**Kick-off: small binnacle compass for lifeboats and launches**

Owners of open lifeboats and launches want a proper steering compass that one person can carry aboard and fix down, and read by day or night. We will build a small binnacle compass with its own electric light.

**Use**
- The helmsman sits aft of it and reads the heading to 5 degrees from 1 m.
- It works freely to 35 degrees of roll or pitch. At 30 degrees the reading plane stays within 5 degrees of level.
- Slamming doubles every weight.
- Open boat: rain, salt spray, -20 to +50 °C.

**Fit**
- Existing seats take three 5 mm screws, equally spaced on a 200 mm circle, one of them aft.
- The thwart is 240 mm wide fore and aft. Along it there is 350 mm.
- Height: 280 mm at most, with any handle raised.
- Mass: 4.5 kg at most, ready for use. It is carried in one hand, and the grip must hold 60 N.

**Light**
- 12 V from the boat's fused lighting circuit, 5 W at most, adjustable and with an off position.
- The bulb is changed with the binnacle in place. Its access must stay shut against a 30 N pull.
- Switching the light must not move the reading by more than 1 degree.

**Business**
- 300 a year, a premium product. It must look at home in a varnished wooden boat and be repairable for decades.
- We are a small ship's lamp and instrument workshop. Special tools must be simple enough for our own toolroom, and two people do all the assembly.

**Design reasoning**

## What the boat asks of a compass

Three demands shape the layout: a level card at 30 degrees of heel, a base set by the 200 mm screw circle, and no iron near the magnets. The structure is therefore brass, with bronze where the gimbal's journals rub.

| Choice | Taken | Rejected, and why |
|---|---|---|
| Keeping level | Bowl in a gimbal ring | Fixed bowl: at 30 degrees the edge of a 48 mm radius card moves 24 mm up and down. It has 8.3 mm under the flat glass. |
| Card | Floating in clear distillate | Dry card: magnets and card alone weigh about 13 g, or 0.13 N on the point, against 0.05 N afloat, and nothing damps the swing. |
| Card size | 96 mm | 125 mm: from card edge to outside of gimbal ring takes 27 mm a side. The ring would reach radius 89.5 in a body of 90.7, with no room for pivots. |
| Way in to the compass | Up through the open base | Lift-off dome: the window crosses the joint of dome and body, so the joint would split it. |
| Light | Box on the side with a door | Bulb under the dome: changing it means unscrewing the binnacle from the boat. |

## A body inside the screw circle

The flange is 216 mm across and 3 mm thick, with 5.5 mm holes. The foot's lower bead reaches radius 94.5, which leaves 5.5 mm for the radius of a screw head. The body is 183 mm across, and the 176 mm opening passes the compass, 156 mm across its pivot screw heads.

The window is 113 mm clear and leans back 37 degrees. A line from the card's centre through the window's centre rises at 45 degrees, towards the helmsman.

## Hanging level

The ring rolls on fore-and-aft screws, and the bowl pitches in it on athwartships screws. The ring meets a stop at 42.6 degrees of roll; the ballast meets the ring at 51.8 of pitch.

A cast brass ballast puts the bowl's centre of gravity an estimated 17 mm below the axes. Friction of 0.15 on a 1.5 mm journal radius then costs 0.15 × 1.5 / 17, or 0.8 degrees. End play matters as much, because the bowl slides sideways and leans. The inner pivots have only 0.1 mm a side (0.1 / 17 = 0.3 degrees), so the lugs are faced after soldering. Most of the ballast's depth is bored true to its outside, so that a shifted casting core tilts the bowl by an estimated half degree at most.

Ring and bowl weigh about 1.9 kg. Doubled, that is 19 N on each outer pin, 2.5 mm from its root: 47 N·mm on 2.4 mm³, or 20 MPa. With the ring slid along by its end play and bearing at the pin's tip, 5 mm out, it is 40 MPa; even annealed phosphor bronze yields only at about 130.

## Liquid that swells

The bowl holds about 0.26 litre. At 0.1% per kelvin, filled at 20 °C, it grows 8 ml when hot and shrinks 10 ml when cold. A corrugated bronze diaphragm under the floor should take 12 ml each way at under 0.2 bar.

At that pressure the 3 mm glass sees about 1.2 × 0.02 × 49.5² / 3² = 6.5 MPa. Its 1.5 mm gaskets are squeezed 0.3 mm each, and metal meets metal, so the screws cannot crush them.

The whole card, with its float, displaces an estimated 87.8 ml and weighs 75.4 g. At 0.80 g/ml the point carries 75.4 - 70.2 = 5.2 g, or 0.051 N.

## Light without a false north

A 12 V, 3 W bulb stands opposite a 38 mm light port, centred 13 mm above the bowl's clamp ring. The supply and return cores lie side by side so that their fields largely cancel, and the dimmer is non-magnetic. The box has no vents, only a 4 mm drain hole in its floor, and the cowl closes the chimney. A slotted screw pins the door's tongue.

## Pieces and how 300 a year are made

| Pieces | Material | Process | What it asks of the shape |
|---|---|---|---|
| Dome, foot ring, cowl, bowl, float shell and floor | Brass C260, 0.3 to 1 mm | Spun | Rounded corners; a flat or hole in the middle |
| Body, collar, chimney neck | C260, 0.8 mm | Cut flat, rolled, seam brazed | Openings cut square to the sheet |
| Lamp case, back wall, door, hinge leaf, saddle, lamp bracket, gimbal stop, wire clips, magnet carrier, tongue | C260, 0.5 to 1.5 mm | Laser cut, folded | Holes clear of bends; laps for solder |
| Flange, lugs, retaining ring | C260 | Laser cut | Stock thickness |
| Bezel, bowl rings, gimbal ring, bosses, bushes, light port, post, cap, cone nut, catch screw, knob | Brass C360 | Turned, drilled | Thread reliefs |
| Pivot screws | Phosphor bronze | Turned | Shoulder for thrust |
| Ballast | Brass CC754S | Sand cast, turned, bored | Draft and machining stock |
| Diaphragm | Bronze foil, 0.1 mm | Pressed in a small die | Shallow, round waves |
| Card | Aluminium 5052, 0.5 mm | Laser cut and engraved, anodised | Ticks and figures 0.3 mm deep |
| Carrying ring, lubber line, hinge pin | C260 wire | Bent; pin headed | Open bends |
| Gaskets | Nitrile rubber, foam | Cut from sheet | Flat rings and frames |

Bought: glass discs, sapphire jewel, hard-tipped point, alnico magnets, small screws, nuts and rivets, a sealing washer, lamp holder and its tube, bulb, dimmer, gland, cord and plug.

## Hot work first, cold work after

1. Solder flange, foot, body, bosses, stop, port, dome, window collar and bezel, then the lamp box. Finish them and rivet on the saddle with its ring.
2. Fit the electrics and door, then glaze the window from inside.
3. Close the float. Add magnets, card and jewel cap, then check north and trim it level.
4. Sweat the bowl's metal parts in one heat and leak-test them. Clamp on diaphragm and ballast cold.
5. Set the card on its point, close the glass, fill and plug.
6. Hang the bowl in its ring, lift both through the base and fit the outer pivot screws.

## Against the brief

| Target | Verdict |
|---|---|
| Seat screws | Met: three 5.5 mm holes on 200 mm, one aft |
| 240 mm thwart, 350 mm along it | Met: 217 mm; 311 mm over flange and knob |
| Height 280 mm | Met: 248 mm, ring up |
| Mass 4.5 kg | Met: 3.8 kg dry plus 0.21 kg of liquid |
| Grip, 60 N | To be tested: about 115 MPa in the 3.5 mm wire (30 N × 16 mm on 4.2 mm³). The ring is 40 mm clear inside, about two fingers' width, so carrying 4 kg in one hand has to be tried too, and the ring widened if it hurts |
| Free to 35 degrees | Met: 42.6 roll, 51.8 pitch |
| Within 5 degrees of level at 30 | To be tested: estimate 2.2 greased, 3.2 dry |
| Doubled weights | Pivot pins met: 40 MPa at worst against 130; the thin wall round the bosses to be tested |
| Read to 5 degrees from 1 m | To be tested: ticks every 5 degrees, 4.1 mm apart and 1 mm wide, or 3.4 arcminutes at 1 m, where 0.3 mm would be only 1. Figures every 30 degrees except at the arrowhead, about 7 mm high (1000 / 200 = 5 mm, seen at 45 degrees: 5 / 0.71). They count tens of degrees, because 120 in full would be 17 mm wide in a pitch of 17 mm. The longest ticks are 9 mm, as 16 mm would leave the figures only 4 mm; legibility by day and by lamplight to be tested |
| -20 to +50 °C | To be tested |
| Rain and spray | To be tested: the lamp box sheds rain but is not watertight. Its planned openings are the 4 mm drain, 13 mm² on the underside, and about 2 mm² of the hole for the dimmer's tab, past the dimmer's edge; vents round the neck would add 95 × 8 = 760 mm². The fold notches at its four corners on the body, up to 1.5 mm wide, have to be filled with solder. The lamp does without them: 3 W warms some 0.03 m² of box by about 3 / (10 × 0.03) = 10 K; salt spray and heat at full light to be tested |
| 12 V, 5 W, adjustable, off | Met: 3 W, dimmer with off position |
| Bulb changed in place | Met: the door opens 100 degrees, and the 49 mm bulb comes out through the 51 mm between holder and chimney neck |
| Access shut at 30 N | To be tested: pulled by the knob, 18 N at the catch and 15 MPa in its pin, besides the gasket's push; a pull at the door's free edge doubles that, and the solder has to be proved |
| Light moves reading under 1 degree | To be tested |
| Looks; repairable for decades | Looks to be judged with owners; bowl glass, window pane, jewel cap and bulb come out with hand tools. A worn point has to be unsoldered from its post; whether the bowl's seams stand that is to be tried |
| Own toolroom, two assemblers | Spinning chucks, a casting pattern and one small press die; assembly hours to be tested |
| Premium cost | Not costed |

Trade-offs I accept, with two faults still open, the point's load and the door's stop:
- The point's load drifts from about 0.024 N in the cold to 0.072 N in the heat, above my own aim of 0.07 N. To mend it, 0.3 g must come off the magnet carrier, which gives 0.021 N cold and 0.069 N hot.
- The rim shades the side of the card nearest the lamp. How well the lamp lights the reading at the lubber line is to be tested.
- The journals must stay greased.
- The binnacle comes off the boat to reach the compass.
- The fixing holes are round, so the seat's own holes set the lubber line's bearing. The aft screw lies under the window's overhang and needs a short driver.
- The open door's stop is for its own swing. Its corners may yield from about 10 N. A hand can push harder, so before release the stop needs a broader bearing, or the door a stay.

design.py (build123d, millimetres) builds the pieces and their assembly, and ends with product, the parts list, where each made piece names the folder of its shop programs. Its other words: bodies: what moves as one, the first standing still; joins: how the copies of a body hold; joints: a tree, each at 0 in the pose drawn; after: joints that move first; holds_by: the pair that keeps a setting, or hand, or load; stops: copies that meet at the end of a range; cables: drawn only; order: each copy with the way it comes from, and how far; show: about six seconds of the product at work; set: formed after fitting; comes_out: pulls right out; yearly: how many are made in a year; spec: the ratings, loads, sizes and flows of such a product; tolerances: datums, sizes and fits that matter, by piece. Part 1 of 2:

FILE: design.py
"""Lifeboat binnacle: a gimballed liquid compass in a brass housing, with an electric side lamp."""
from math import acos, atan, cos, degrees, hypot, radians, sin, tan

from build123d import *


SHEET, DOOR_T, STRIP = 0.8, 1.2, 1.5  # housing sheet, door sheet and bracket strip; each is bent to a radius of one thickness
GAP, PLAY, RUN = 0.05, 0.6, 0.1  # room for solder; between folded pieces that pass each other; in a journal
GLASS_T, GASKET_T, SQUEEZE, FOAM_T, FOAM_SQUEEZE = 3, 1.5, 0.3, 2, 0.6  # rubber seals the bowl, closed-cell foam the window and the door
GLAZING, WINDOW_GLAZING = GLASS_T + 2 * (GASKET_T - SQUEEZE), GLASS_T + 2 * (FOAM_T - FOAM_SQUEEZE)

# Housing. A LINE is a list of (radius, height) corners; a third number rounds the corner.
FLANGE_R, FLANGE_T, FIX_R, FIX_D = 108, 3, 100, 5.5
FIXINGS = (-90, 30, 150)  # for 5 mm screws
OPENING_R = 88  # the compass goes in through the base
BODY_R, BODY_H, SEAM = 91.5, 164.5, 45  # the seam lies at the back
BODY_IN, BODY_Z, SLEEVE_R = BODY_R - SHEET, FLANGE_T + SHEET, BODY_R + GAP
FOOT_LINE = [(0, 0), (SLEEVE_R + 1, 0, 1.6), (SLEEVE_R + 2.5, 4.5, 4), (SLEEVE_R, 9.3, 1.6), (SLEEVE_R, 11, 1.6), (SLEEVE_R + 1.2, 13.6, 3), (SLEEVE_R, 16.2)]
LEDGE_Z, DOME_RISE, DOME_R, SKIRT = 166.2, 40, 117, 6.5
DOME_LINE = [(0, DOME_RISE), (17, DOME_RISE, 8), (59, DOME_RISE - 6, 105), (87.5, 0, 1.6), (SLEEVE_R, 0, 1.6), (SLEEVE_R, -SKIRT)]
CROWN_Z = LEDGE_Z + DOME_RISE + SHEET

# Window
WINDOW_Y, WINDOW_Z, LEAN = -69.5, 165, 37
WINDOW = Pos(0, WINDOW_Y, WINDOW_Z) * Rot(90 - LEAN, 0, 0)
BEZEL_R, BEZEL_IN, BEZEL_BACK, BEZEL_L, LIP = 63, 56.5, 2, 10, 0.5
BEAD = (BEZEL_R - BEZEL_IN) / 2
COLLAR_R, COLLAR_IN, COLLAR_L, COLLAR_LAP = BEZEL_R, BEZEL_R - SHEET, 45, 3.5
PANE_R, POCKET_R, GROOVE_R, GROOVE_W, RETAINER_GAP = 59.5, 60, 60.7, 1.7, 8  # a split ring springs into a groove behind the pane
RETAINER_Z = -LIP - WINDOW_GLAZING - STRIP
PORT_X, PORT_Z, PORT_R, PORT_L, PORT_SEAT = 87, 125, 24, 7, 4.5  # light window, wide enough to light the lubber line
PORT_GLASS_R, PORT_GLASS_T, PORT_BORE_R = 21, 2, 19

# Carrying ring
WIRE, RING_R, RING_CORNER, RING_TURN, RING_GAP = 3.5, 22, 8, 60, 0.4
RING_FOOT = (RING_R - RING_CORNER) * sin(radians(RING_TURN))
RING_FALLS = (-95, 76)  # on to the dome, and on to the bezel
EYE, SADDLE_W, SADDLE_L, SADDLE_BEND = WIRE / 2 + 0.1, 25, 24, 75
SADDLE_PEAK = EYE + EYE / cos(radians(SADDLE_BEND))
SADDLE_ROOT = SADDLE_PEAK / tan(radians(SADDLE_BEND))
SADDLE_LINE = [(-SADDLE_L / 2, 0), (-SADDLE_ROOT, 0, 2 * SHEET), (0, SADDLE_PEAK, EYE), (SADDLE_ROOT, 0, 2 * SHEET), (SADDLE_L / 2, 0)]
RIVET_D, RIVET_Y = 2, 8

# Gimbal: greased bronze journals, whose small shoulders take the thrust
PIVOT_Z, GIMBAL_R, GIMBAL_IN, GIMBAL_H, JOURNAL_D, JOURNAL_L, END_PLAY = 87, 75, 71, 10, 3, 5, 0.5
BOSS_D, BOSS_SPIGOT, BOSS_L, BOSS_NOSE, BOSS_AT = 14, 8, 13.9, 0.9, 90.4  # the screw's head clamps the wall on to the boss
OUTER_M, OUTER_THREAD_L, OUTER_HEAD = 6, BODY_R - GIMBAL_R - END_PLAY, (11.5, 5)
INNER_M, INNER_PITCH, INNER_THREAD_L, INNER_HEAD = 5, 0.5, 5, (8, 3)
LUG_T, LUG_H, LUG_NOSE, LUG_BORE_L, LUG_END = 6, 26, 8, 7, GIMBAL_R - INNER_THREAD_L - RUN  # little end play, which keeps the bowl's weight under the roll axis
STOP_W, STOP_Z, STOP_FOOT, STOP_REACH = 20, 16, 12, 21  # an ear over the ring, at the back
STOP_LINE = [(-STOP_FOOT, 0), (STOP_Z + STRIP, 0, 2 * STRIP), (STOP_Z + STRIP, STOP_REACH)]
ROLL = degrees(acos(GIMBAL_H / 2 / hypot(STOP_Z, STOP_W / 2)) - atan(STOP_W / 2 / STOP_Z))  # until the ring meets the ear
BUSH_M, BUSH_D, BUSH_L, SPIGOT_D, SPIGOT_L = 5, 11, 6.5, 7.5, 1
SLOT_W, SLOT_H = 1, 1.5

# Compass bowl, which hangs level; heights count from the gimbal axes. It holds 0.26 litre of clear distillate
RIM_R, SIGHT_R, RIM_Z, CLAMP_T = 64, 49.5, 22, 3
SCREW_M, SCREW_HOLE, SCREW_SINK, SCREW_R, SCREWS = 3, 3.4, 6.3, 58, 6
RIM_T, RIM_NECK_R, RIM_SKIRT_R, RIM_FOOT, COVER_R, COVER_ROOM = 5, 56, 55, 11, 54, 0.45  # the neck ties the screws' flange to the glass's seat
SEAT_Z = RIM_Z - GLAZING
BOWL_IN, BOWL_T, BOWL_TOP, FLOOR_Z, BOWL_CORNER = 52, 1, 15, -19, 2.5
BOWL_R, UNDER_Z = BOWL_IN + BOWL_T, FLOOR_Z - BOWL_T
BOWL_LINE = [(0, FLOOR_Z), (BOWL_IN, FLOOR_Z, BOWL_CORNER), (BOWL_IN, BOWL_TOP)]
FILLER_AT, WASHER_T, PASSAGE_R, PASSAGE_D = 45, 1, 25, 3
LUBBER_D, LUBBER_BEND, LUBBER_Z, LUBBER_L = 1, 1.5, 13, 10  # its foot is pinned through bowl and rim ring, square to the lugs
LUBBER = Pos(0, RIM_SKIRT_R, LUBBER_Z) * Rot(-90, 0, 0)
BASE_R, BASE_SKIRT_R, BASE_TOP, BASE_Z, CHAMBER_R = 62, 54.5, -13.5, -25, 49  # the diaphragm is clamped on a gasket between base ring and ballast
FOIL, WAVE, WAVE_STEP, WAVES = 0.1, 0.7, 4, 11  # the diaphragm sweeps 12 ml each way at under 0.2 bar
DIAPHRAGM_LINE = [(0, WAVE), *[(WAVE_STEP * k, -WAVE * (-1) ** k, 3) for k in range(1, WAVES + 1)], (CHAMBER_R - 1.5, 0, 3), (COVER_R, 0)]
DIAPHRAGM_Z = BASE_Z + FOIL
BASE_SEAT_Z = DIAPHRAGM_Z + GASKET_T - SQUEEZE
BALLAST_R, BALLAST_Z, BALLAST_LAND, BALLAST_FLOOR, BALLAST_WALL, VENT_D = 40, -65, 11, 6, 3, 3
BORED_R, BORED_Z, BORED_LEDGE = 39, -50, 1.5  # above its pad the ballast is bored true to its outside, so that the bowl hangs level
BALLAST_INSIDE = [(0, BALLAST_Z + BALLAST_FLOOR), (BALLAST_R - 5.5, BALLAST_Z + BALLAST_FLOOR, 3), (BORED_R - BORED_LEDGE, BORED_Z)]
PAD_R, PAD_H, PAD_AT, PAD_ROUND = 11, 7.5, 19, 2  # a pad in the ballast balances the filler
PITCH = degrees(acos(BALLAST_R / hypot(GIMBAL_IN, GIMBAL_H / 2)) - atan(GIMBAL_H / 2 / GIMBAL_IN))  # until the ballast meets the ring
POST_D, POST_FOOT, POST_TOP, NEEDLE_D, NEEDLE_IN, POINT_Z = 5, 10, 1, 1.5, 5, 13.5

# Card; in distillate of 0.8 g/ml the float leaves 0.05 N of its weight on the point
CARD_R, CARD_IN, CARD_T, CARD_Z, HUB_R, SPOKE_W, SPOKES, HEADING = 48, 27, 0.5, 9, 8, 2.5, 3, 15
TICK_STEP, TICK_W, TICK_DEEP, TICK_EDGE = 5, 1, 0.3, 1
TICK_L = {30: 9, 10: 6, 5: 3.5}  # length of the tick at each multiple of degrees
FIGURE_STEP, FIGURE_R, FIGURE_SIZE = 30, 32.5, 10  # tens of degrees, in figures about 7 mm high
NORTH = [(0, CARD_R - 7), (-3, CARD_IN + 3), (3, CARD_IN + 3)]  # arrowhead
FLOAT_R, FLOAT_H, FLOAT_T, FLOAT_FLOOR_T = 39, 21, 0.3, 0.5  # the heavy floor keeps the card level
FLOAT_CROWN, FLOAT_DISH, FLOAT_LAP, FLOAT_SEAT_R = 4, 2.5, 3, 11  # both ends are coned against the liquid's pressure, and all seams lap
FLOAT_SEAM = FLOAT_DISH + 2 - FLOAT_H
FLOAT_LINE = [(0, -FLOAT_T), (HUB_R + 0.5, -FLOAT_T, 2), (FLOAT_R - FLOAT_T, -FLOAT_CROWN, 2.5), (FLOAT_R - FLOAT_T, FLOAT_SEAM)]
FLOAT_FLOOR_LINE = [(0, -FLOAT_H), (FLOAT_SEAT_R + 0.5, -FLOAT_H, 2), (FLOAT_R + GAP, FLOAT_DISH - FLOAT_H, 2), (FLOAT_R + GAP, FLOAT_SEAM + FLOAT_LAP)]
CAP_M, CAP_PITCH, CAP_SHOULDER, CAP_THREAD_L, CAP_BORE = 8, 0.75, 0.7, 6, 5  # the plain shoulder centres the card
CAP_D, CAP_FLANGE, CAP_TOP = 12, 1.5, 7.5  # the glass stops the cap before the point can leave the jewel's cup
JEWEL_D, JEWEL_T, JEWEL_CUP = 4, 2.5, 1.5
JEWEL_Z = POINT_Z - JEWEL_CUP - CARD_Z - CARD_T
MAGNET, MAGNET_X = (4, 42, 2.5), 13.5
CARRIER_T, CARRIER_WEB, KEY_W, KEY_SLOT = 0.5, 1.5, 5, 1.2  # one strip holds the magnets in its slots and keys the card by its ends
CARRIER_Z, KEY_R = -FLOAT_H - FLOAT_FLOOR_T - CARRIER_T, FLOAT_R + FLOAT_FLOOR_T + 2 * GAP + CARRIER_T
CARRIER_LINE = [(-KEY_R, CARD_T - CARRIER_Z), (-KEY_R, 0, 2 * CARRIER_T), (KEY_R, 0, 2 * CARRIER_T), (KEY_R, CARD_T - CARRIER_Z)]
CONE_L, CONE_THREAD_L, CONE_NECK_R, CONE_WALL = -CARRIER_Z - FLOAT_T, 6, 5.3, 0.8

# Lamp box; the lamp and its cord lie on the chimney's axis
BOX_X, BOX_Y, BOX_Z0, BOX_Z1, LAMP_X = 150.5, 36, 53, 165, 120.5
WING_L, WING_AT = 9.5, 25.5  # each wall turns out on to the body, WING_AT degrees from the lamp's side
WING_X = (SLEEVE_R - (BOX_Y - SHEET) * sin(radians(WING_AT))) / cos(radians(WING_AT))
BOX_X0 = WING_X + 2 * SHEET * tan(radians(45 - WING_AT / 2))
WING_Z0, WING_Z1 = BOX_Z0 + 3, LEDGE_Z - SKIRT - 0.7
TAB, TAB_X0, TAB_X1 = 7, 89, 134
JAMB_X, JAMB_IN = 141, 6.5  # the back wall turns in past the hinge to meet the door's gasket
JAMB_LINE = [(TAB_X1 + SHEET, 0), (JAMB_X, 0, 2 * SHEET), (BOX_X, JAMB_IN)]
DRAIN_D, DRAIN_X, GLAND_HOLE = 4, 142, 12.3  # M12 cable gland
NECK_R, NECK_H, NECK_IN = 21.5, 27.7, 2  # the cowl is soldered on all round
COWL_Z = 202
COWL_LINE = [(0, 0), (10, 0, 40), (17.8, -1.6, 1.6), (17.8, -5.2, 0.9), (20.5, -5.8, 1.6), (21.4, -9.4, 2), (28.7, -14.4, 2), (28.7, -19.5)]

# Door and catch
DOOR_X, DOOR_RIM, CORNER_GAP = BOX_X + FOAM_T - FOAM_SQUEEZE, 7.5, 0.2
SEAL_W, SEAL_L, SEAL_BAND = 69, BOX_Z1 - BOX_Z0, 7  # the door's gasket
PIN_D, PIN_HEAD, HINGE_L, KNUCKLE, KNUCKLE_PLAY, CURL_ANGLE = 3, (4.5, 1.2), 106, 11, 0.25, 300  # hinge at the back
CURL = PIN_D / 2 + 0.1
HINGE_X, HINGE_Y, HINGE_Z, HINGE_ROOM = DOOR_X - CURL, BOX_Y + DOOR_T + CURL, (BOX_Z0 + BOX_Z1) / 2, CURL + DOOR_T + PLAY
LEAF_KNUCKLES = [HINGE_Z + s * (HINGE_L - KNUCKLE) / 2 for s in (-1, 1)]
DOOR_KNUCKLES = [HINGE_Z + s * ((HINGE_L - 3 * KNUCKLE) / 2 - KNUCKLE_PLAY) for s in (-1, 1)]
LEAF_X0, TAIL_L, TAIL_W, TAIL_ROUND = 124, 18, 58, 2  # the door's tail stops on the hinge leaf
DOOR_OPEN = 90 + 2 * degrees(atan(CURL / TAIL_L))
CATCH_X, CATCH_Z, CATCH_HEAD, CATCH_L, CATCH_THREAD_L, CATCH_PIN = 138.5, 108, (8.5, 3), 13, 8, 3.4
TONGUE_Y, TONGUE_W, TONGUE_END, TONGUE_FOOT, TONGUE_HOLE = -25.7, 12, 5.5, 11, 4.2
TONGUE_LINE = [(CATCH_X - TONGUE_END - DOOR_X, 0), (0, 0, 2 * STRIP), (0, TONGUE_FOOT)]
TONGUE_EYE = CATCH_X - DOOR_X + (TONGUE_HOLE - CATCH_PIN) / 2 - GAP  # off the screw's axis, which draws the door on to its gasket

# Lamp and dimmer
BRACKET_W, BRACKET_H, BRACKET_SPAN, BRACKET_L, TUBE_HOLE = 24, 18, 30, 52, 10.4  # M10 x 1 lamp tube
BRACKET_LINE = [(-BRACKET_L / 2, 0), (-BRACKET_SPAN / 2, 0, 2 * STRIP), (-BRACKET_SPAN / 2, BRACKET_H - STRIP, STRIP),
                (BRACKET_SPAN / 2, BRACKET_H - STRIP, STRIP), (BRACKET_SPAN / 2, 0, 2 * STRIP), (BRACKET_L / 2, 0)]
HOLDER_Z, BULB_Z, TERMINAL_Z, E14_R = BOX_Z0 + SHEET + BRACKET_H, 20, 15, 7  # E14 holder
TUBE_L, TUBE_OUT, TUBE_NUT_T, GLAND_NUT_T, GLAND_IN = 15, 7, 3, 2.8, 6
DIMMER_Z, DIMMER_HOLE, DIMMER_TAB, DIMMER_TAB_D, SHAFT_D, SHAFT_L = 99, 8.3, 11.5, 3, 6, 25  # M8 bush and 6 mm shaft
TAG_PITCH, TAG_REACH, TAG_BACK = 7.5, 20, 3.5  # the dimmer's solder tags, which are sleeved
CLIP_W, CLIP_FOOT, CLIP_LEG, CLIP_R = 6, 12, 5, 0.8  # one clip on the back wall and one on the door pinch the cores
WALL_CLIP, DOOR_CLIP = (132, BOX_Y - 2 * SHEET - CLIP_R, 78), (DOOR_X - SHEET - CLIP_R, 22, 118)
KNOB_AT, KNOB_L, KNOB_D, KNOB_HEAD, STEM_D, KNOB_HUB, KNOB_BORE_L, SET_M = 9, 42, 15, 8, 8.5, 8, 18, 3
CORD_D, CORE_D, PLUG_AT = 6, 1.8, (166, -168, 9)


def bent(corners):
    """A line through the corners, rounded at those that give a radius."""
    with BuildLine() as line:
        FilletPolyline(*[c[:2] for c in corners], radius=[c[2] if len(c) > 2 else 0 for c in corners[1:-1]])
    return line.wire()


def wall(corners, t):
    """The section of sheet that lies t thick to the left of a bent line (to the right, if t is negative)."""
    return Face(bent(corners).offset_2d(abs(t), side=Side.LEFT if t > 0 else Side.RIGHT))


def outline(corners):
    """A closed section through the corners."""
    line = bent(corners)
    return Face(Wire([*line.edges(), Edge.make_line(corners[-1][:2], corners[0][:2])]))


def ring(r_in, r_out, z0, z1, edge=0.3):
    """The section of a plain ring with broken outer edges."""
    return outline([(r_in, z0), (r_out - edge, z0), (r_out, z0 + edge), (r_out, z1 - edge), (r_out - edge, z1), (r_in, z1)])


def revolved(section):
    with BuildPart() as part:
        with BuildSketch(Plane.XZ):
            add(section)
        revolve(axis=Axis.Z)
    return part.part


def disc(r, t, r_in=0):
    with BuildPart() as part:
        with BuildSketch():
            Circle(r)
            if r_in:
                Circle(r_in, mode=Mode.SUBTRACT)
        extrude(amount=t)
    return part.part


def skin(r, z0, z1, seam):
    """A cylinder's face with a brazing gap at the angle seam."""
    gap = degrees(2 * GAP / r)
    return Face.revolve(Edge.make_line((r, 0, z0), (r, 0, z1)), 360 - gap, Axis.Z).rotate(Axis.Z, seam + gap / 2)


def rolled(r, z0, z1, seam):
    """A shell rolled from sheet, r outside."""
    gap = degrees(2 * GAP / (r - SHEET))
    with BuildPart() as shell:
        with BuildSketch(Plane.XZ.rotated((0, 0, seam + gap / 2))):
            with Locations((r - SHEET, z0)):
                Rectangle(SHEET, z1 - z0, align=Align.MIN)
        revolve(axis=Axis.Z, revolution_arc=360 - gap)
    return shell.part


def window_way():
    return WINDOW * Pos(0, 0, -COLLAR_L - 20) * disc(COLLAR_R + GAP, COLLAR_L + 40)


def body_openings():
    """Patches of the body's inner face that the window, the light port and the pivot bosses take."""
    ways = [window_way(), Pos(0, 0, PORT_Z) * Rot(0, 90, 0) * disc(PORT_R + GAP, 2 * BODY_R),
            *[Pos(0, 0, PIVOT_Z) * Rot(a, 0, 0) * disc(BOSS_SPIGOT / 2 + GAP, 2 * BODY_R) for a in (90, -90)]]
    return [skin(BODY_IN, BODY_Z, BODY_H + 1, SEAM).intersect(way).faces()[0] for way in ways]


def collar_skin():
    """The collar's outer face: it follows body and dome, and reaches a little into them."""
    room = disc(BODY_R - COLLAR_LAP, CROWN_Z) & Pos(0, 0, CROWN_Z - DOME_R) * Rot(0, 0, 90) * Solid.make_sphere(DOME_R - COLLAR_LAP)
    room = (WINDOW.inverse() * room).split(Plane.XY.offset(-BEZEL_L), Keep.BOTTOM)
    return skin(COLLAR_R, -COLLAR_L, -BEZEL_BACK, 90).cut(room).faces().sort_by(SortBy.AREA)[-1]


def make_flange():
    with BuildPart() as flange:
        with BuildSketch():
            Circle(FLANGE_R)
            Circle(OPENING_R, mode=Mode.SUBTRACT)
            with PolarLocations(FIX_R, len(FIXINGS), start_angle=FIXINGS[0]):
                Circle(FIX_D / 2, mode=Mode.SUBTRACT)
        extrude(amount=FLANGE_T)
    return flange.part


def make_foot_ring():
    with BuildPart() as foot:  # the body's two beads are spun as a band of their own
        add(revolved(wall(FOOT_LINE, -SHEET)))
        Hole(OPENING_R)
    return foot.part


def make_body():
    with BuildPart() as body:
        add(rolled(BODY_R, BODY_Z, BODY_H, SEAM))
        for patch in body_openings():  # edges square to the sheet
            thicken(patch, 2 * SHEET, both=True, mode=Mode.SUBTRACT)
    return body.part


def make_dome():
    with BuildPart() as dome:
        add(revolved(wall(DOME_LINE, SHEET)))
        add(Pos(0, 0, -LEDGE_Z) * window_way(), mode=Mode.SUBTRACT)
        with Locations((0, -RIVET_Y, DOME_RISE), (0, RIVET_Y, DOME_RISE)):
            Hole(RIVET_D / 2 + GAP, 2 * SHEET)
    return dome.part


def make_collar():
    with BuildPart() as collar:
        thicken(collar_skin(), SHEET, normal_override=(0, 1, 0))
    return collar.part


def make_bezel():
    spigot = COLLAR_IN - GAP
    with BuildPart() as bezel:
        with BuildSketch(Plane.XZ):
            with BuildLine():
                Polyline((BEZEL_IN, 0), (BEZEL_IN, -LIP), (POCKET_R, -LIP), (POCKET_R, -BEZEL_L), (spigot, -BEZEL_L), (spigot, -BEZEL_BACK), (BEZEL_R, -BEZEL_BACK), (BEZEL_R, 0))
                CenterArc((BEZEL_IN + BEAD, 0), BEAD, 0, 180)
            make_face()
            with Locations((0, RETAINER_Z)):
                Rectangle(GROOVE_R, GROOVE_W, align=Align.MIN, mode=Mode.SUBTRACT)
        revolve(axis=Axis.Z)
    return bezel.part


def make_retainer():
    with BuildPart() as retainer:
        with BuildSketch():
            Circle(GROOVE_R)
            Circle(BEZEL_IN, mode=Mode.SUBTRACT)
            with Locations((0, GROOVE_R)):
                Rectangle(RETAINER_GAP, GROOVE_R, mode=Mode.SUBTRACT)
        extrude(amount=STRIP)
    return retainer.part


def make_port():
    with BuildPart() as port:
        add(revolved(ring(PORT_BORE_R, PORT_R, 0, PORT_L)))
        with Locations((0, 0, PORT_L)):
            Hole(PORT_GLASS_R + 1, PORT_L - PORT_SEAT)
    return port.part


def make_carrying_ring():
    with BuildPart() as carrying_ring:
        with BuildLine(Plane.XZ) as path:
            foot = Line((RING_GAP / 2, 0), (RING_FOOT, 0))
            for r, turn in (RING_CORNER, RING_TURN), (RING_R, 360 - 2 * RING_TURN), (RING_CORNER, RING_TURN):
                foot = JernArc(foot @ 1, foot % 1, r, turn)
            Line(foot @ 1, (-RING_GAP / 2, 0))
        with BuildSketch(Plane.YZ.offset(RING_GAP / 2)):
            Circle(WIRE / 2)
        sweep(path=path.line)
    return carrying_ring.part

def make_saddle():
    with BuildPart() as saddle:
        with BuildSketch(Plane.YZ):
            add(wall(SADDLE_LINE, SHEET))
        extrude(amount=SADDLE_W / 2, both=True)
        with Locations((0, -RIVET_Y), (0, RIVET_Y)):
            Hole(RIVET_D / 2 + GAP)
    return saddle.part


def spigoted(d, length, spigot, nose):
    """A round boss from z = 0 up, with a spigot below that is soldered into a wall."""
    return revolved(outline([(0, -nose), (spigot / 2, -nose), (spigot / 2, 0), (d / 2, 0), (d / 2, length - 0.3), (d / 2 - 0.3, length), (0, length)]))


def make_boss():
    with BuildPart() as boss:
        add(spigoted(BOSS_D, BOSS_L, BOSS_SPIGOT, BOSS_NOSE))
        Hole(OUTER_M / 2)
    return boss.part

def make_bush():
    with BuildPart() as bush:
        add(spigoted(BUSH_D, BUSH_L, SPIGOT_D, SPIGOT_L))
        Hole(BUSH_M / 2)
    return bush.part


def lug_outline():
    """The lug from the side: its back lies on the bowl, and its top in a notch of the rim ring."""
    half = [(BOWL_R + GAP, LUG_H / 2), (RIM_SKIRT_R, LUG_H / 2), (LUG_END, LUG_NOSE / 2)]
    return half + [(x, -z) for x, z in reversed(half)]


def make_lug():
    with BuildPart() as lug:
        with BuildSketch(Plane.XZ):
            Polygon(*lug_outline(), align=None)
        extrude(amount=LUG_T / 2, both=True)
        with Locations(Plane.YZ.offset(LUG_END)):
            Hole(JOURNAL_D / 2, LUG_BORE_L)
    return lug.part


def make_gimbal_stop():
    with BuildPart() as stop:
        with BuildSketch():
            add(wall(STOP_LINE, STRIP))
        extrude(amount=STOP_W / 2, both=True)
        with Locations(Plane.XZ):  # goes over the rear boss
            Hole(BOSS_D / 2 + GAP)
    return stop.part


def slotted_screw(head, shank):
    """A screw with a domed, slotted head above z = 0; shank runs from the head to the tip."""
    r, h = head[0] / 2, head[1]
    with BuildPart() as screw:
        with BuildSketch(Plane.XZ):
            with BuildLine():
                Polyline((r, h - r / 3), (r, 0), *shank, (0, shank[-1][1]), (0, h))
                TangentArc((0, h), (r, h - r / 3), tangent=(1, 0))
            make_face()
        revolve(axis=Axis.Z)
        with Locations((0, 0, h)):
            Box(2 * r + 1, SLOT_W, 2 * SLOT_H, mode=Mode.SUBTRACT)
    return screw.part


def threaded(m, pitch, z0, z1):
    """A threaded length from z0 down to z1, with its relief and its chamfer."""
    root = m / 2 - 0.7 * pitch
    return [(root, z0), (root, z0 - 2 * pitch), (m / 2, z0 - 2 * pitch), (m / 2, z1 + 0.7 * pitch), (root, z1)]


def pivot_screw(head, m, pitch, length):
    r, tip = (JOURNAL_D - RUN) / 2, -length - JOURNAL_L
    return slotted_screw(head, [*threaded(m, pitch, 0, -length), (r, -length), (r, tip + 0.3), (r - 0.3, tip)])


def make_outer_screw():
    return pivot_screw(OUTER_HEAD, OUTER_M, 1, OUTER_THREAD_L)


def make_inner_screw():
    return pivot_screw(INNER_HEAD, INNER_M, INNER_PITCH, INNER_THREAD_L)


def make_catch_screw():
    r = CATCH_PIN / 2
    return slotted_screw(CATCH_HEAD, [*threaded(BUSH_M, 0.8, 0, -CATCH_THREAD_L), (r, -CATCH_THREAD_L), (r, 0.6 - CATCH_L), (r - 0.6, -CATCH_L)])


def make_gimbal_ring():
    with BuildPart() as gimbal:
        add(revolved(ring(GIMBAL_IN, GIMBAL_R, -GIMBAL_H / 2, GIMBAL_H / 2)))
        for plane, d in (Plane.XZ, JOURNAL_D), (Plane.YZ, INNER_M):
            with Locations(plane):
                Hole(d / 2)
    return gimbal.part


def make_bowl():
    with BuildPart() as bowl:
        add(revolved(wall(BOWL_LINE, -BOWL_T)))
        Hole(POST_D / 2 + GAP)
        with PolarLocations(PASSAGE_R, 2):  # to the expansion chamber
            Hole(PASSAGE_D / 2)
        with Locations(LUBBER):
            Hole(LUBBER_D / 2 + GAP, RIM_T)
        with Locations(Rot(0, 0, FILLER_AT) * Rot(0, 90, 0) * Pos(0, 0, BOWL_R)):
            Hole(SPIGOT_D / 2 + GAP, 3 * BOWL_T)
    return bowl.part


def make_rim_ring():
    pocket, socket, under = COVER_R + COVER_ROOM, BOWL_R + GAP, RIM_Z - RIM_T
    with BuildPart() as rim:
        add(revolved(outline([(SIGHT_R, BOWL_TOP), (socket, BOWL_TOP), (socket, RIM_FOOT), (RIM_SKIRT_R, RIM_FOOT), (RIM_SKIRT_R, BOWL_TOP), (RIM_NECK_R, BOWL_TOP),
                              (RIM_NECK_R, under), (RIM_R - 0.5, under), (RIM_R, under + 0.5), (RIM_R, RIM_Z), (pocket, RIM_Z), (pocket, SEAT_Z), (SIGHT_R, SEAT_Z)])))
        with PolarLocations(SCREW_R, SCREWS, start_angle=90):
            Hole(SCREW_M / 2)
        Box(2 * RIM_R, LUG_T + 2 * GAP, LUG_H, mode=Mode.SUBTRACT)  # notches for the lugs
        with Locations(LUBBER):
            Hole(LUBBER_D / 2 + GAP, RIM_T)
    return rim.part


def make_clamp_ring():
    with BuildPart() as clamp:
        add(revolved(outline([(SIGHT_R, 0), (RIM_R, 0), (RIM_R, CLAMP_T, 1), (SIGHT_R + 1.5, CLAMP_T), (SIGHT_R, CLAMP_T - 1.5)])))
        with Locations((0, 0, CLAMP_T)), PolarLocations(SCREW_R, SCREWS, start_angle=90):
            CounterSinkHole(SCREW_HOLE / 2, SCREW_SINK / 2, counter_sink_angle=90)  # DIN 963 M3 head
    return clamp.part


def make_diaphragm():
    return revolved(wall(DIAPHRAGM_LINE, -FOIL))


def make_base_ring():
    pocket, socket = COVER_R + COVER_ROOM, BOWL_R + GAP
    with BuildPart() as base:
        add(revolved(outline([(CHAMBER_R, UNDER_Z), (socket, UNDER_Z, BOWL_CORNER + BOWL_T), (socket, BASE_TOP), (BASE_SKIRT_R, BASE_TOP), (BASE_SKIRT_R, UNDER_Z),
                              (BASE_R, UNDER_Z), (BASE_R, BASE_Z), (pocket, BASE_Z), (pocket, BASE_SEAT_Z), (CHAMBER_R, BASE_SEAT_Z)])))
        with PolarLocations(SCREW_R, SCREWS, start_angle=90):
            Hole(SCREW_M / 2)
    return base.part


def ballast_body(corners):
    """The ballast's cup and pad, for a wall that runs from the inside ledge over the flange round to the axis."""
    with BuildPart() as cup:
        add(revolved(outline([*BALLAST_INSIDE, *corners])))
        with BuildSketch(Plane.XY.offset(BALLAST_Z + BALLAST_FLOOR)), PolarLocations(PAD_AT, 1, start_angle=FILLER_AT + 180):
            Circle(PAD_R)
        extrude(amount=PAD_H, taper=10)
        fillet(cup.edges(Select.LAST).sort_by(SortBy.LENGTH)[-2:], PAD_ROUND)
    return cup.part


def make_ballast():
    back = BASE_Z - CLAMP_T
    with BuildPart() as ballast:
        add(ballast_body([(BORED_R, BORED_Z), (CHAMBER_R, BASE_Z), (BASE_R, BASE_Z), (BASE_R, back), (CHAMBER_R + BALLAST_WALL - 1, back, 2),
                          (BALLAST_R, BALLAST_Z + BALLAST_LAND), (BALLAST_R, BALLAST_Z, 2), (0, BALLAST_Z)]))
        with Locations(Plane.XY.offset(back).reverse()), PolarLocations(SCREW_R, SCREWS, start_angle=90):
            CounterSinkHole(SCREW_HOLE / 2, SCREW_SINK / 2, counter_sink_angle=90)
        Hole(VENT_D / 2)  # vents the diaphragm's back
    return ballast.part


def make_post():
    top, r = POST_TOP - FLOOR_Z, POST_D / 2
    with BuildPart() as post:
        add(revolved(outline([(0, -BOWL_T), (r, -BOWL_T), (r, 0), (POST_FOOT / 2, 0), (POST_FOOT / 2, 1.5), (r, 3), (r - 0.7, top), (0, top)])))
        with Locations((0, 0, top)):
            Hole(NEEDLE_D / 2 + GAP, NEEDLE_IN)
    return post.part


def ticks():
    """Each graduation's bearing and length."""
    return [(a, next(length for every, length in TICK_L.items() if a % every == 0)) for a in range(0, 360, TICK_STEP)]


def make_card():
    with BuildPart() as card:
        with BuildSketch():
            Circle(CARD_R)
            Circle(CARD_IN, mode=Mode.SUBTRACT)
            Circle(HUB_R)
            with PolarLocations(CARD_R / 3, SPOKES, start_angle=90):
                Rectangle(CARD_R * 2 / 3, SPOKE_W)
            Circle(CAP_M / 2 + GAP, mode=Mode.SUBTRACT)
            with PolarLocations(KEY_R - CARRIER_T / 2, 2):  # for the carrier's ends
                Rectangle(KEY_SLOT, KEY_W + 2 * GAP, mode=Mode.SUBTRACT)
        extrude(amount=CARD_T)
        with BuildSketch(Plane.XY.offset(CARD_T)):
            for bearing, length in ticks():
                with PolarLocations(CARD_R - TICK_EDGE - length / 2, 1, start_angle=90 - bearing):
                    Rectangle(length, TICK_W)
                if bearing and bearing % FIGURE_STEP == 0:  # upright at the lubber line
                    with PolarLocations(FIGURE_R, 1, start_angle=90 - bearing):
                        Text(str(bearing // 10), FIGURE_SIZE, align=(Align.CENTER, Align.CENTER), rotation=-90)
            with BuildLine():
                Polyline(*NORTH, close=True)
            make_face()
        extrude(amount=-TICK_DEEP, mode=Mode.SUBTRACT)
    return card.part


def make_float_shell():
    with BuildPart() as shell:
        add(revolved(wall(FLOAT_LINE, FLOAT_T)))
        Hole(CAP_M / 2 + GAP)
    return shell.part


def make_float_floor():
    with BuildPart() as floor:
        add(revolved(wall(FLOAT_FLOOR_LINE, -FLOAT_FLOOR_T)))
        Hole(HUB_R + GAP)
    return floor.part


def make_cone_nut():
    r, bore, seat = CAP_M / 2, HUB_R - CONE_WALL, FLOAT_T - FLOAT_H
    return revolved(outline([(r, 0), (r, -CONE_THREAD_L), (bore, -CONE_THREAD_L - 3), (bore, -CONE_L), (HUB_R, -CONE_L), (HUB_R, seat), (FLOAT_SEAT_R, seat),
                             (FLOAT_SEAT_R, seat + CONE_WALL), (HUB_R, seat + CONE_WALL), (HUB_R, -CONE_THREAD_L), (CONE_NECK_R, -CONE_THREAD_L), (CONE_NECK_R, -CONE_WALL),
                             (HUB_R, -CONE_WALL), (HUB_R, 0)]))


def make_magnet_carrier():
    with BuildPart() as carrier:
        with BuildSketch(Plane.XZ):
            add(wall(CARRIER_LINE, CARRIER_T))
        extrude(amount=KEY_W / 2, both=True)
        with BuildSketch():
            Rectangle(2 * MAGNET_X, 2 * (HUB_R + CARRIER_WEB))
            with GridLocations(2 * MAGNET_X, 0, 2, 1):
                Rectangle(MAGNET[0] + 2 * CARRIER_WEB, MAGNET[1] + 2 * CARRIER_WEB)
        extrude(amount=CARRIER_T)
        Hole(HUB_R + GAP)
        with GridLocations(2 * MAGNET_X, 0, 2, 1):
            Box(MAGNET[0] + 2 * GAP, MAGNET[1] + 2 * GAP, 2 * MAGNET[2], mode=Mode.SUBTRACT)
    return carrier.part


def make_jewel_cap():
    r, seat, mouth = CAP_M / 2, JEWEL_D / 2 + GAP, CAP_BORE / 2
    with BuildPart() as cap:
        add(revolved(outline([(0, CAP_TOP), (r, CAP_TOP, 3), (r, CAP_FLANGE), (CAP_D / 2, CAP_FLANGE), (CAP_D / 2, 0), (r, 0), (r, -CAP_SHOULDER),
                              *threaded(CAP_M, CAP_PITCH, -CAP_SHOULDER, -CAP_THREAD_L),
                              (mouth, -CAP_THREAD_L), (mouth, JEWEL_Z - 0.3), (seat, JEWEL_Z), (seat, JEWEL_Z + JEWEL_T), (0, JEWEL_Z + JEWEL_T)])))
        with Locations((0, 0, CAP_TOP)):
            Box(CAP_D, SLOT_W, 2 * SLOT_H, mode=Mode.SUBTRACT)
    return cap.part


def wing(side):
    """The strip that a wall of the lamp box turns out on to the body; side is -1 in front and 1 behind."""
    y, a = side * (BOX_Y - SHEET), radians(WING_AT)
    with BuildPart() as strip:
        with BuildSketch(Plane.XY.offset(WING_Z0)):
            add(wall([(BOX_X0 + 1, y), (WING_X, y, 2 * SHEET), (WING_X - WING_L * sin(a), y + side * WING_L * cos(a))], -side * SHEET))
        extrude(amount=WING_Z1 - WING_Z0)
    return strip.part


def make_lamp_case():
    with BuildPart() as case:
        with BuildSketch(Plane.YZ.offset(BOX_X0)):
            add(wall([(BOX_Y, BOX_Z1), (-BOX_Y, BOX_Z1, 2 * SHEET), (-BOX_Y, BOX_Z0, 2 * SHEET), (BOX_Y, BOX_Z0)], SHEET))
        extrude(amount=BOX_X - BOX_X0)
        with Locations((0, 0, BOX_Z1)):  # the roof meets the dome's skirt
            Hole(SLEEVE_R + SHEET + GAP, SHEET)
            with Locations((LAMP_X, 0)):
                Hole(NECK_R + GAP, SHEET)
        with Locations((0, 0, BOX_Z0 + SHEET)):
            Hole(SLEEVE_R, SHEET)
            with Locations((LAMP_X, 0)):
                Hole(GLAND_HOLE / 2, SHEET)
            with Locations((DRAIN_X, 0)):
                Hole(DRAIN_D / 2, SHEET)
        with Locations(Plane.XZ.offset(BOX_Y) * Pos(CATCH_X, CATCH_Z)):
            Hole(SPIGOT_D / 2 + GAP, SHEET)
        add(wing(-1))
    return case.part


def knuckles(heights, turn):
    """Tabs of a plate's edge, curled round the hinge pin. They lie toward -x, until turn swings them."""
    with BuildPart() as tabs:
        for z in heights:
            with BuildSketch(Plane.XY.offset(z)):
                Circle(CURL + DOOR_T)
                Circle(CURL, mode=Mode.SUBTRACT)
                Polygon((0, 0), (HINGE_ROOM * tan(radians(CURL_ANGLE)), -HINGE_ROOM), (0, -HINGE_ROOM), align=None, mode=Mode.SUBTRACT)
                with Locations((0, -CURL)):
                    Rectangle(HINGE_ROOM + 1, DOOR_T, align=Align.MAX)
            extrude(amount=KNUCKLE / 2, both=True)
    return Pos(HINGE_X, HINGE_Y) * Rot(0, 0, turn) * tabs.part


def make_back_wall():
    z0, z1 = BOX_Z0 + SHEET + GAP, BOX_Z1 - SHEET - GAP
    with BuildPart() as back:
        with BuildSketch(Plane.YZ.offset(TAB_X0)):
            add(wall([(BOX_Y - TAB, z0), (BOX_Y, z0, 2 * SHEET), (BOX_Y, z1, 2 * SHEET), (BOX_Y - TAB, z1)], SHEET))
        extrude(amount=TAB_X1 - TAB_X0)
        with BuildSketch(Plane.XZ.offset(-BOX_Y)):
            with Locations((BOX_X0, z0 + 2 * SHEET)):
                Rectangle(TAB_X1 + SHEET - BOX_X0, z1 - z0 - 4 * SHEET, align=Align.MIN)
        extrude(amount=SHEET)
        with BuildSketch(Plane((0, BOX_Y, z1), (1, 0, 0), (0, 0, -1))):
            add(wall(JAMB_LINE, SHEET))
        extrude(amount=z1 - z0)
        add(wing(1))
    return back.part


def make_hinge_leaf():
    with BuildPart() as leaf:
        with Locations((LEAF_X0, BOX_Y, HINGE_Z - HINGE_L / 2)):
            Box(HINGE_X - HINGE_ROOM - LEAF_X0, DOOR_T, HINGE_L, align=Align.MIN)
        add(knuckles(LEAF_KNUCKLES, 0))
    return leaf.part


def make_door():
    x, tip, front, back, z0, z1 = DOOR_X, DOOR_X + DOOR_T - DOOR_RIM, -BOX_Y - PLAY, HINGE_Y - HINGE_ROOM, BOX_Z0 - PLAY, BOX_Z1 + PLAY
    with BuildPart() as door:
        with BuildSketch(Plane.XZ.offset(-back)):  # plate, with its top and bottom rims
            add(wall([(tip, z0), (x, z0, DOOR_T), (x, z1, DOOR_T), (tip, z1)], -DOOR_T))
        extrude(amount=back - front - DOOR_T)
        with BuildSketch(Plane.XY.offset(z0 + DOOR_T)):  # front rim
            add(wall([(tip, front), (x, front, DOOR_T), (x, 0)], -DOOR_T))
        extrude(amount=z1 - z0 - 2 * DOOR_T)
        with Locations((tip, front + CORNER_GAP, z0 - DOOR_T), (tip, front + CORNER_GAP, z1)):  # the rims close at the corners
            Box(x - DOOR_T - tip, DOOR_T, DOOR_T, align=Align.MIN)
        with Locations((tip, front - DOOR_T, z0 - DOOR_T)):
            Box(x - DOOR_T - tip, DOOR_T, z1 - z0 + 2 * DOOR_T, align=Align.MIN)
        with BuildSketch(Plane.YZ.offset(x)), Locations((HINGE_Y, HINGE_Z)):
            RectangleRounded(2 * TAIL_L, TAIL_W, TAIL_ROUND)
        extrude(amount=DOOR_T)
        add(knuckles(DOOR_KNUCKLES, 90))
        with Locations(Plane.YZ.offset(x) * Pos(0, DIMMER_Z)):
            Hole(DIMMER_HOLE / 2)
            with Locations((0, -DIMMER_TAB)):
                Hole(DIMMER_TAB_D / 2)
    return door.part


def make_door_gasket():
    with BuildPart() as gasket:
        with BuildSketch():
            Rectangle(SEAL_W, SEAL_L)
            Rectangle(SEAL_W - 2 * SEAL_BAND, SEAL_L - 2 * SEAL_BAND, mode=Mode.SUBTRACT)
        extrude(amount=FOAM_T)
    return gasket.part


def make_wire_clip():
    with BuildPart() as clip:
        with BuildSketch():
            Circle(CLIP_R + SHEET)
            Circle(CLIP_R, mode=Mode.SUBTRACT)
            split(bisect_by=Plane.YZ)
            for length, y in (CLIP_FOOT, -CLIP_R), (CLIP_LEG, CLIP_R + SHEET):
                with Locations((0, y)):
                    Rectangle(length, SHEET, align=Align.MAX)
        extrude(amount=CLIP_W / 2, both=True)
    return clip.part


def make_hinge_pin():
    with BuildPart() as pin:  # the lower head is peened after fitting
        with BuildSketch():
            Circle(PIN_D / 2)
        extrude(amount=-HINGE_L)
        with Locations((0, 0, 0), (0, 0, -HINGE_L - PIN_HEAD[1])):
            add(disc(PIN_HEAD[0] / 2, PIN_HEAD[1]))
    return pin.part

def make_tongue():
    with BuildPart() as tongue:
        with BuildSketch():
            add(wall(TONGUE_LINE, STRIP))
        extrude(amount=TONGUE_W / 2, both=True)
        with Locations(Plane.XZ * Pos(TONGUE_EYE, 0)):
            Hole(TONGUE_HOLE / 2)
    return tongue.part


def make_neck():
    return rolled(NECK_R, -NECK_IN, NECK_H, 90)


def make_cowl():
    return revolved(wall(COWL_LINE, SHEET))

def make_bracket():
    with BuildPart() as bracket:
        with BuildSketch(Plane.YZ):
            add(wall(BRACKET_LINE, STRIP))
        extrude(amount=BRACKET_W / 2, both=True)
        Hole(TUBE_HOLE / 2)
    return bracket.part


def make_knob():
    r, stem, head = KNOB_D / 2, STEM_D / 2, KNOB_L - KNOB_HEAD
    with BuildPart() as knob:
        add(revolved(outline([(0, 0), (r, 0, 0.5), (r, KNOB_HUB), (stem, KNOB_HUB), (stem, head), (r, head), (r, KNOB_L, 2), (0, KNOB_L)])))
        with Locations(Plane.XY.reverse()):
            Hole(SHAFT_D / 2 + GAP, KNOB_BORE_L)
        with Locations(Plane.YZ.offset(r) * Pos(0, KNOB_HUB / 2)):
            Hole(SET_M / 2, r)
    return knob.part


def make_lubber_line():
    with BuildPart() as lubber:
        with BuildLine(Plane.YZ) as path:
            foot = Line((RIM_SKIRT_R, LUBBER_Z), (BOWL_IN, LUBBER_Z))
            bend = JernArc(foot @ 1, foot % 1, LUBBER_BEND, 90)
            Line(bend @ 1, bend @ 1 + (0, -LUBBER_L))
        with BuildSketch(LUBBER):
            Circle(LUBBER_D / 2)
        sweep(path=path.line)
    return lubber.part


def make_window_gasket():
    return disc(PANE_R, FOAM_T, BEZEL_IN)


def make_bowl_gasket():
    return disc(COVER_R, GASKET_T, SIGHT_R)


# Bought parts
def make_needle():
    length = POINT_Z - POST_TOP + NEEDLE_IN
    return revolved(outline([(0, 0), (NEEDLE_D / 2, 0), (NEEDLE_D / 2, length - 2), (0.1, length), (0, length)]))


def make_jewel():
    return revolved(outline([(0, JEWEL_CUP), (0.2, JEWEL_CUP), (JEWEL_D / 2 - 0.1, 0), (JEWEL_D / 2, 0), (JEWEL_D / 2, JEWEL_T), (0, JEWEL_T)]))


def make_magnet():
    with BuildPart() as magnet:
        Box(*MAGNET, align=(Align.CENTER, Align.CENTER, Align.MIN))
    return magnet.part


def make_rivet():
    r, grip, head, high = RIVET_D / 2, 2 * SHEET, 1.75, 1.2
    with BuildPart() as rivet:
        with BuildSketch(Plane.XZ):
            with BuildLine():
                TangentArc((0, high), (head, 0), tangent=(1, 0))
                Polyline((head, 0), (r, 0), (r, -grip), (head, -grip))
                TangentArc((0, -grip - high), (head, -grip), tangent=(1, 0))
                Line((0, -grip - high), (0, high))
            make_face()
        revolve(axis=Axis.Z)
    return rivet.part


def make_clamp_screw():
    with BuildPart() as screw:
        add(revolved(outline([(0, 0), (2.8, 0), (2.8, -0.35), (SCREW_M / 2, -1.65), (SCREW_M / 2, -8), (0, -8)])))
        Box(8, 0.8, 1.6, mode=Mode.SUBTRACT)
    return screw.part


def make_filling_screw():
    with BuildPart() as screw:
        add(revolved(outline([(0, 3), (4.75, 3, 1.5), (4.75, 0), (BUSH_M / 2, 0), (BUSH_M / 2, -8), (0, -8)])))
        with Locations((0, 0, 3)):
            Box(10, 1.2, 2.6, mode=Mode.SUBTRACT)
    return screw.part


def make_nut(across, t, bore):
    with BuildPart() as nut:
        with BuildSketch():
            RegularPolygon(across / 2, 6, major_radius=False)
            Circle(bore / 2, mode=Mode.SUBTRACT)
        extrude(amount=t)
    return nut.part


def make_gland():
    with BuildPart() as gland:
        add(revolved(outline([(3.25, -GLAND_IN), (6, -GLAND_IN), (6, 0), (6.7, 0), (6.7, 19, 3), (3.25, 19)])))
        add([make_nut(14, 4.6, 8), Pos(0, 0, 5.6) * make_nut(14, 6.5, 8)])
    return gland.part


def make_holder_shell():
    with BuildPart() as shell:
        add(Pos(0, 0, BULB_Z + 2) * disc(E14_R + 0.5, 16, E14_R))
        with Locations((-E14_R - 0.25, 0, TERMINAL_Z)):
            Box(0.4, 2, 8, align=(Align.CENTER, Align.CENTER, Align.MIN))
    return shell.part


def make_holder_contact():
    return Pos(0, 0, TERMINAL_Z) * disc(2, BULB_Z - TERMINAL_Z)


def make_lamp_holder():
    with BuildPart() as holder:
        add(revolved(outline([(5, 0), (8, 0), (8, 5), (14, 7, 4), (14, 40, 1), (8, 40), (E14_R, 38), (E14_R, BULB_Z), (0, BULB_Z), (0, 17), (10, 17), (10, 10), (5, 10)])))
        add([make_holder_shell(), make_holder_contact()], mode=Mode.SUBTRACT)
    return holder.part


def make_bulb_cap():
    return revolved(outline([(0, 0), (2.4, 0), (2.4, 1.5), (5.2, 5), (E14_R, 5), (E14_R, 20), (0, 20)]))


def make_bulb():
    return revolved(outline([(0, 20), (6.4, 20), (6.8, 25, 4), (11, 31, 6), (11, 49, 10.5), (0, 49)]))


def make_dimmer():
    with BuildPart() as dimmer:
        add(revolved(outline([(0, -10), (12, -10, 0.8), (12, 0), (4, 0), (4, 8), (SHAFT_D / 2 + GAP, 8), (SHAFT_D / 2 + GAP, -1.5), (0, -1.5)])))
        with Locations((TAG_REACH / 2, 0, -TAG_BACK)), GridLocations(0, TAG_PITCH, 1, 2):
            Box(TAG_REACH, 2.2, 0.5)
        with Locations((0, -DIMMER_TAB, 0.5)):  # keeps it from turning
            Box(2.4, 0.9, 2)
    return dimmer.part


def make_plug():
    with BuildPart() as plug:
        add(revolved(outline([(0, 0), (5, 0), (9, 12), (9, 32, 1), (0, 32)])))
        with Locations((-4, 0, 37), (4, 0, 37)):
            Cylinder(1.5, 12)
    return plug.part


# Places
GIMBAL = Pos(0, 0, PIVOT_Z)
CARD = GIMBAL * Pos(0, 0, CARD_Z) * Rot(0, 0, HEADING)
FORE_AFT = [GIMBAL * Rot(a, 0, 0) for a in (90, -90)]  # z points outward
ATHWART = [GIMBAL * Rot(0, a, 0) for a in (90, -90)]
FILLER = GIMBAL * Rot(0, 0, FILLER_AT) * Rot(0, 90, 0) * Pos(0, 0, BOWL_R)
PORT = Pos(PORT_X, 0, PORT_Z) * Rot(0, 90, 0)
CATCH = Pos(CATCH_X, SHEET - BOX_Y, CATCH_Z) * Rot(90, 0, 0)
DIMMER = Location(Plane.YZ.offset(DOOR_X)) * Pos(0, DIMMER_Z)
LAMP = Pos(LAMP_X, 0, HOLDER_Z)
GLAND = Pos(LAMP_X, 0, BOX_Z0) * Rot(180, 0, 0)
STOP = Location(Plane((0, (BODY_IN ** 2 - STOP_W ** 2 / 4) ** 0.5, PIVOT_Z), (0, 0, 1), (1, 0, 0)))  # its edges lie on the wall
BALLAST_BACK = GIMBAL * Pos(0, 0, BASE_Z - CLAMP_T) * Rot(180, 0, 0)

if __name__ == "__main__":
    window_gasket, bowl_gasket = make_window_gasket(), make_bowl_gasket()
    boss, outer_screw, lug, inner_screw, bush = make_boss(), make_outer_screw(), make_lug(), make_inner_screw(), make_bush()
    rivet, magnet, clamp_screw, wire_clip = make_rivet(), make_magnet(), make_clamp_screw(), make_wire_clip()
    assembly = Compound(children=[
        make_flange(),  # Flange-1
        Pos(0, 0, BODY_Z) * make_foot_ring(),  # Foot ring-1
        make_body(),  # Body-1
        Pos(0, 0, LEDGE_Z) * make_dome(),  # Dome-1
        WINDOW * make_collar(),  # Collar-1
        WINDOW * make_bezel(),  # Bezel-1
        *[WINDOW * Pos(0, 0, -LIP - z) * window_gasket for z in (FOAM_T, WINDOW_GLAZING)],  # Window gasket
        WINDOW * Pos(0, 0, -LIP - (WINDOW_GLAZING + GLASS_T) / 2) * disc(PANE_R, GLASS_T),  # Window pane-1
        WINDOW * Pos(0, 0, RETAINER_Z) * make_retainer(),  # Retaining ring-1
        Pos(0, 0, CROWN_Z + EYE) * make_carrying_ring(),  # Carrying ring-1
        Pos(0, 0, CROWN_Z) * make_saddle(),  # Saddle-1
        *[Pos(0, y, CROWN_Z + SHEET) * rivet for y in (-RIVET_Y, RIVET_Y)],  # Rivet
        PORT * make_port(),  # Light port-1
        PORT * Pos(0, 0, PORT_SEAT) * disc(PORT_GLASS_R, PORT_GLASS_T),  # Port glass-1
        *[way * Pos(0, 0, BOSS_AT) * Rot(180, 0, 0) * boss for way in FORE_AFT],  # Pivot boss
        *[way * Pos(0, 0, BODY_R) * outer_screw for way in FORE_AFT],  # Outer pivot screw
        STOP * make_gimbal_stop(),  # Gimbal stop-1
        GIMBAL * make_gimbal_ring(),  # Gimbal ring-1
        GIMBAL * make_bowl(),  # Bowl-1
        *[GIMBAL * Rot(0, 0, a) * lug for a in (0, 180)],  # Lug
        *[way * Pos(0, 0, GIMBAL_R) * inner_screw for way in ATHWART],  # Inner pivot screw
        GIMBAL * make_rim_ring(),  # Rim ring-1
        *[GIMBAL * Pos(0, 0, z) * bowl_gasket for z in (SEAT_Z, RIM_Z - GASKET_T, BASE_SEAT_Z - GASKET_T + SQUEEZE / 2)],  # Bowl gasket
        GIMBAL * Pos(0, 0, SEAT_Z + GASKET_T - SQUEEZE) * disc(COVER_R, GLASS_T),  # Cover glass-1
        GIMBAL * Pos(0, 0, RIM_Z) * make_clamp_ring(),  # Clamp ring-1
        *[face * at * clamp_screw for face in (GIMBAL * Pos(0, 0, RIM_Z + CLAMP_T), BALLAST_BACK) for at in PolarLocations(SCREW_R, SCREWS, start_angle=90)],  # Clamp screw
        FILLER * bush,  # Threaded bush-1
        FILLER * Pos(0, 0, BUSH_L) * disc(5, WASHER_T, 2.65),  # Sealing washer-1
        FILLER * Pos(0, 0, BUSH_L + WASHER_T) * make_filling_screw(),  # Filling screw-1
        GIMBAL * make_lubber_line(),  # Lubber line-1
        GIMBAL * make_base_ring(),  # Base ring-1
        GIMBAL * Pos(0, 0, DIAPHRAGM_Z) * make_diaphragm(),  # Diaphragm-1
        GIMBAL * make_ballast(),  # Ballast-1
        GIMBAL * Pos(0, 0, FLOOR_Z) * make_post(),  # Pivot post-1
        GIMBAL * Pos(0, 0, POST_TOP - NEEDLE_IN) * make_needle(),  # Pivot point-1
        CARD * make_card(),  # Card-1
        CARD * make_float_shell(),  # Float shell-1
        CARD * make_float_floor(),  # Float floor-1
        CARD * Pos(0, 0, -FLOAT_T) * make_cone_nut(),  # Cone nut-1
        CARD * Pos(0, 0, CARD_T) * make_jewel_cap(),  # Jewel cap-1
        CARD * Pos(0, 0, CARD_T + JEWEL_Z) * make_jewel(),  # Jewel-1
        CARD * Pos(0, 0, CARRIER_Z) * make_magnet_carrier(),  # Magnet carrier-1
        *[CARD * Pos(x, 0, CARRIER_Z + CARRIER_T - MAGNET[2]) * magnet for x in (-MAGNET_X, MAGNET_X)],  # Magnet
        make_lamp_case(),  # Lamp case-1
        make_back_wall(),  # Back wall-1
        Pos(LAMP_X, 0, BOX_Z1) * make_neck(),  # Chimney neck-1
        Pos(LAMP_X, 0, COWL_Z) * make_cowl(),  # Cowl-1
        make_hinge_leaf(),  # Hinge leaf-1
        make_door(),  # Door-1
        Location(Plane.YZ.offset(DOOR_X - FOAM_T)) * Pos(SEAL_W / 2 - BOX_Y, HINGE_Z) * make_door_gasket(),  # Door gasket-1
        *[place * wire_clip for place in (Pos(WALL_CLIP) * Rot(180, 0, 0), Pos(DOOR_CLIP) * Rot(0, 0, 90))],  # Wire clip
        Pos(HINGE_X, HINGE_Y, HINGE_Z + HINGE_L / 2) * make_hinge_pin(),  # Hinge pin-1
        Pos(DOOR_X, TONGUE_Y, CATCH_Z) * make_tongue(),  # Tongue-1
        CATCH * Rot(180, 0, 0) * bush,  # Threaded bush-2
        CATCH * Pos(0, 0, SPIGOT_L) * Rot(0, 0, 90) * make_catch_screw(),  # Catch screw-1
        LAMP * Pos(0, 0, -BRACKET_H) * make_bracket(),  # Lamp bracket-1
        LAMP * Pos(0, 0, -TUBE_OUT) * disc(5, TUBE_L, 3.75),  # Lamp tube-1
        LAMP * Pos(0, 0, -STRIP - TUBE_NUT_T) * make_nut(14, TUBE_NUT_T, 10),  # Tube nut-1
        LAMP * make_lamp_holder(),  # Lamp holder-1
        LAMP * make_holder_shell(),  # Holder shell-1
        LAMP * make_holder_contact(),  # Holder contact-1
        LAMP * Pos(0, 0, BULB_Z) * make_bulb_cap(),  # Bulb cap-1
        LAMP * Pos(0, 0, BULB_Z) * make_bulb(),  # Bulb-1
        GLAND * make_gland(),  # Cable gland-1
        GLAND * Pos(0, 0, -SHEET - GLAND_NUT_T) * make_nut(15, GLAND_NUT_T, 12),  # Gland nut-1
        DIMMER * make_dimmer(),  # Dimmer-1
        DIMMER * Pos(0, 0, -1.4) * disc(SHAFT_D / 2, SHAFT_L + 1.4),  # Dimmer shaft-1
        DIMMER * Pos(0, 0, DOOR_T) * make_nut(11, 2.5, 8),  # Dimmer nut-1
        DIMMER * Pos(0, 0, KNOB_AT) * make_knob(),  # Knob-1
        DIMMER * Pos(SHAFT_D / 2, 0, KNOB_AT + KNOB_HUB / 2) * Rot(0, 90, 0) * disc(SET_M / 2, 4),  # Set screw-1
        Pos(PLUG_AT) * Rot(0, 0, 25) * Rot(90, 0, 0) * make_plug(),  # Plug-1
    ])
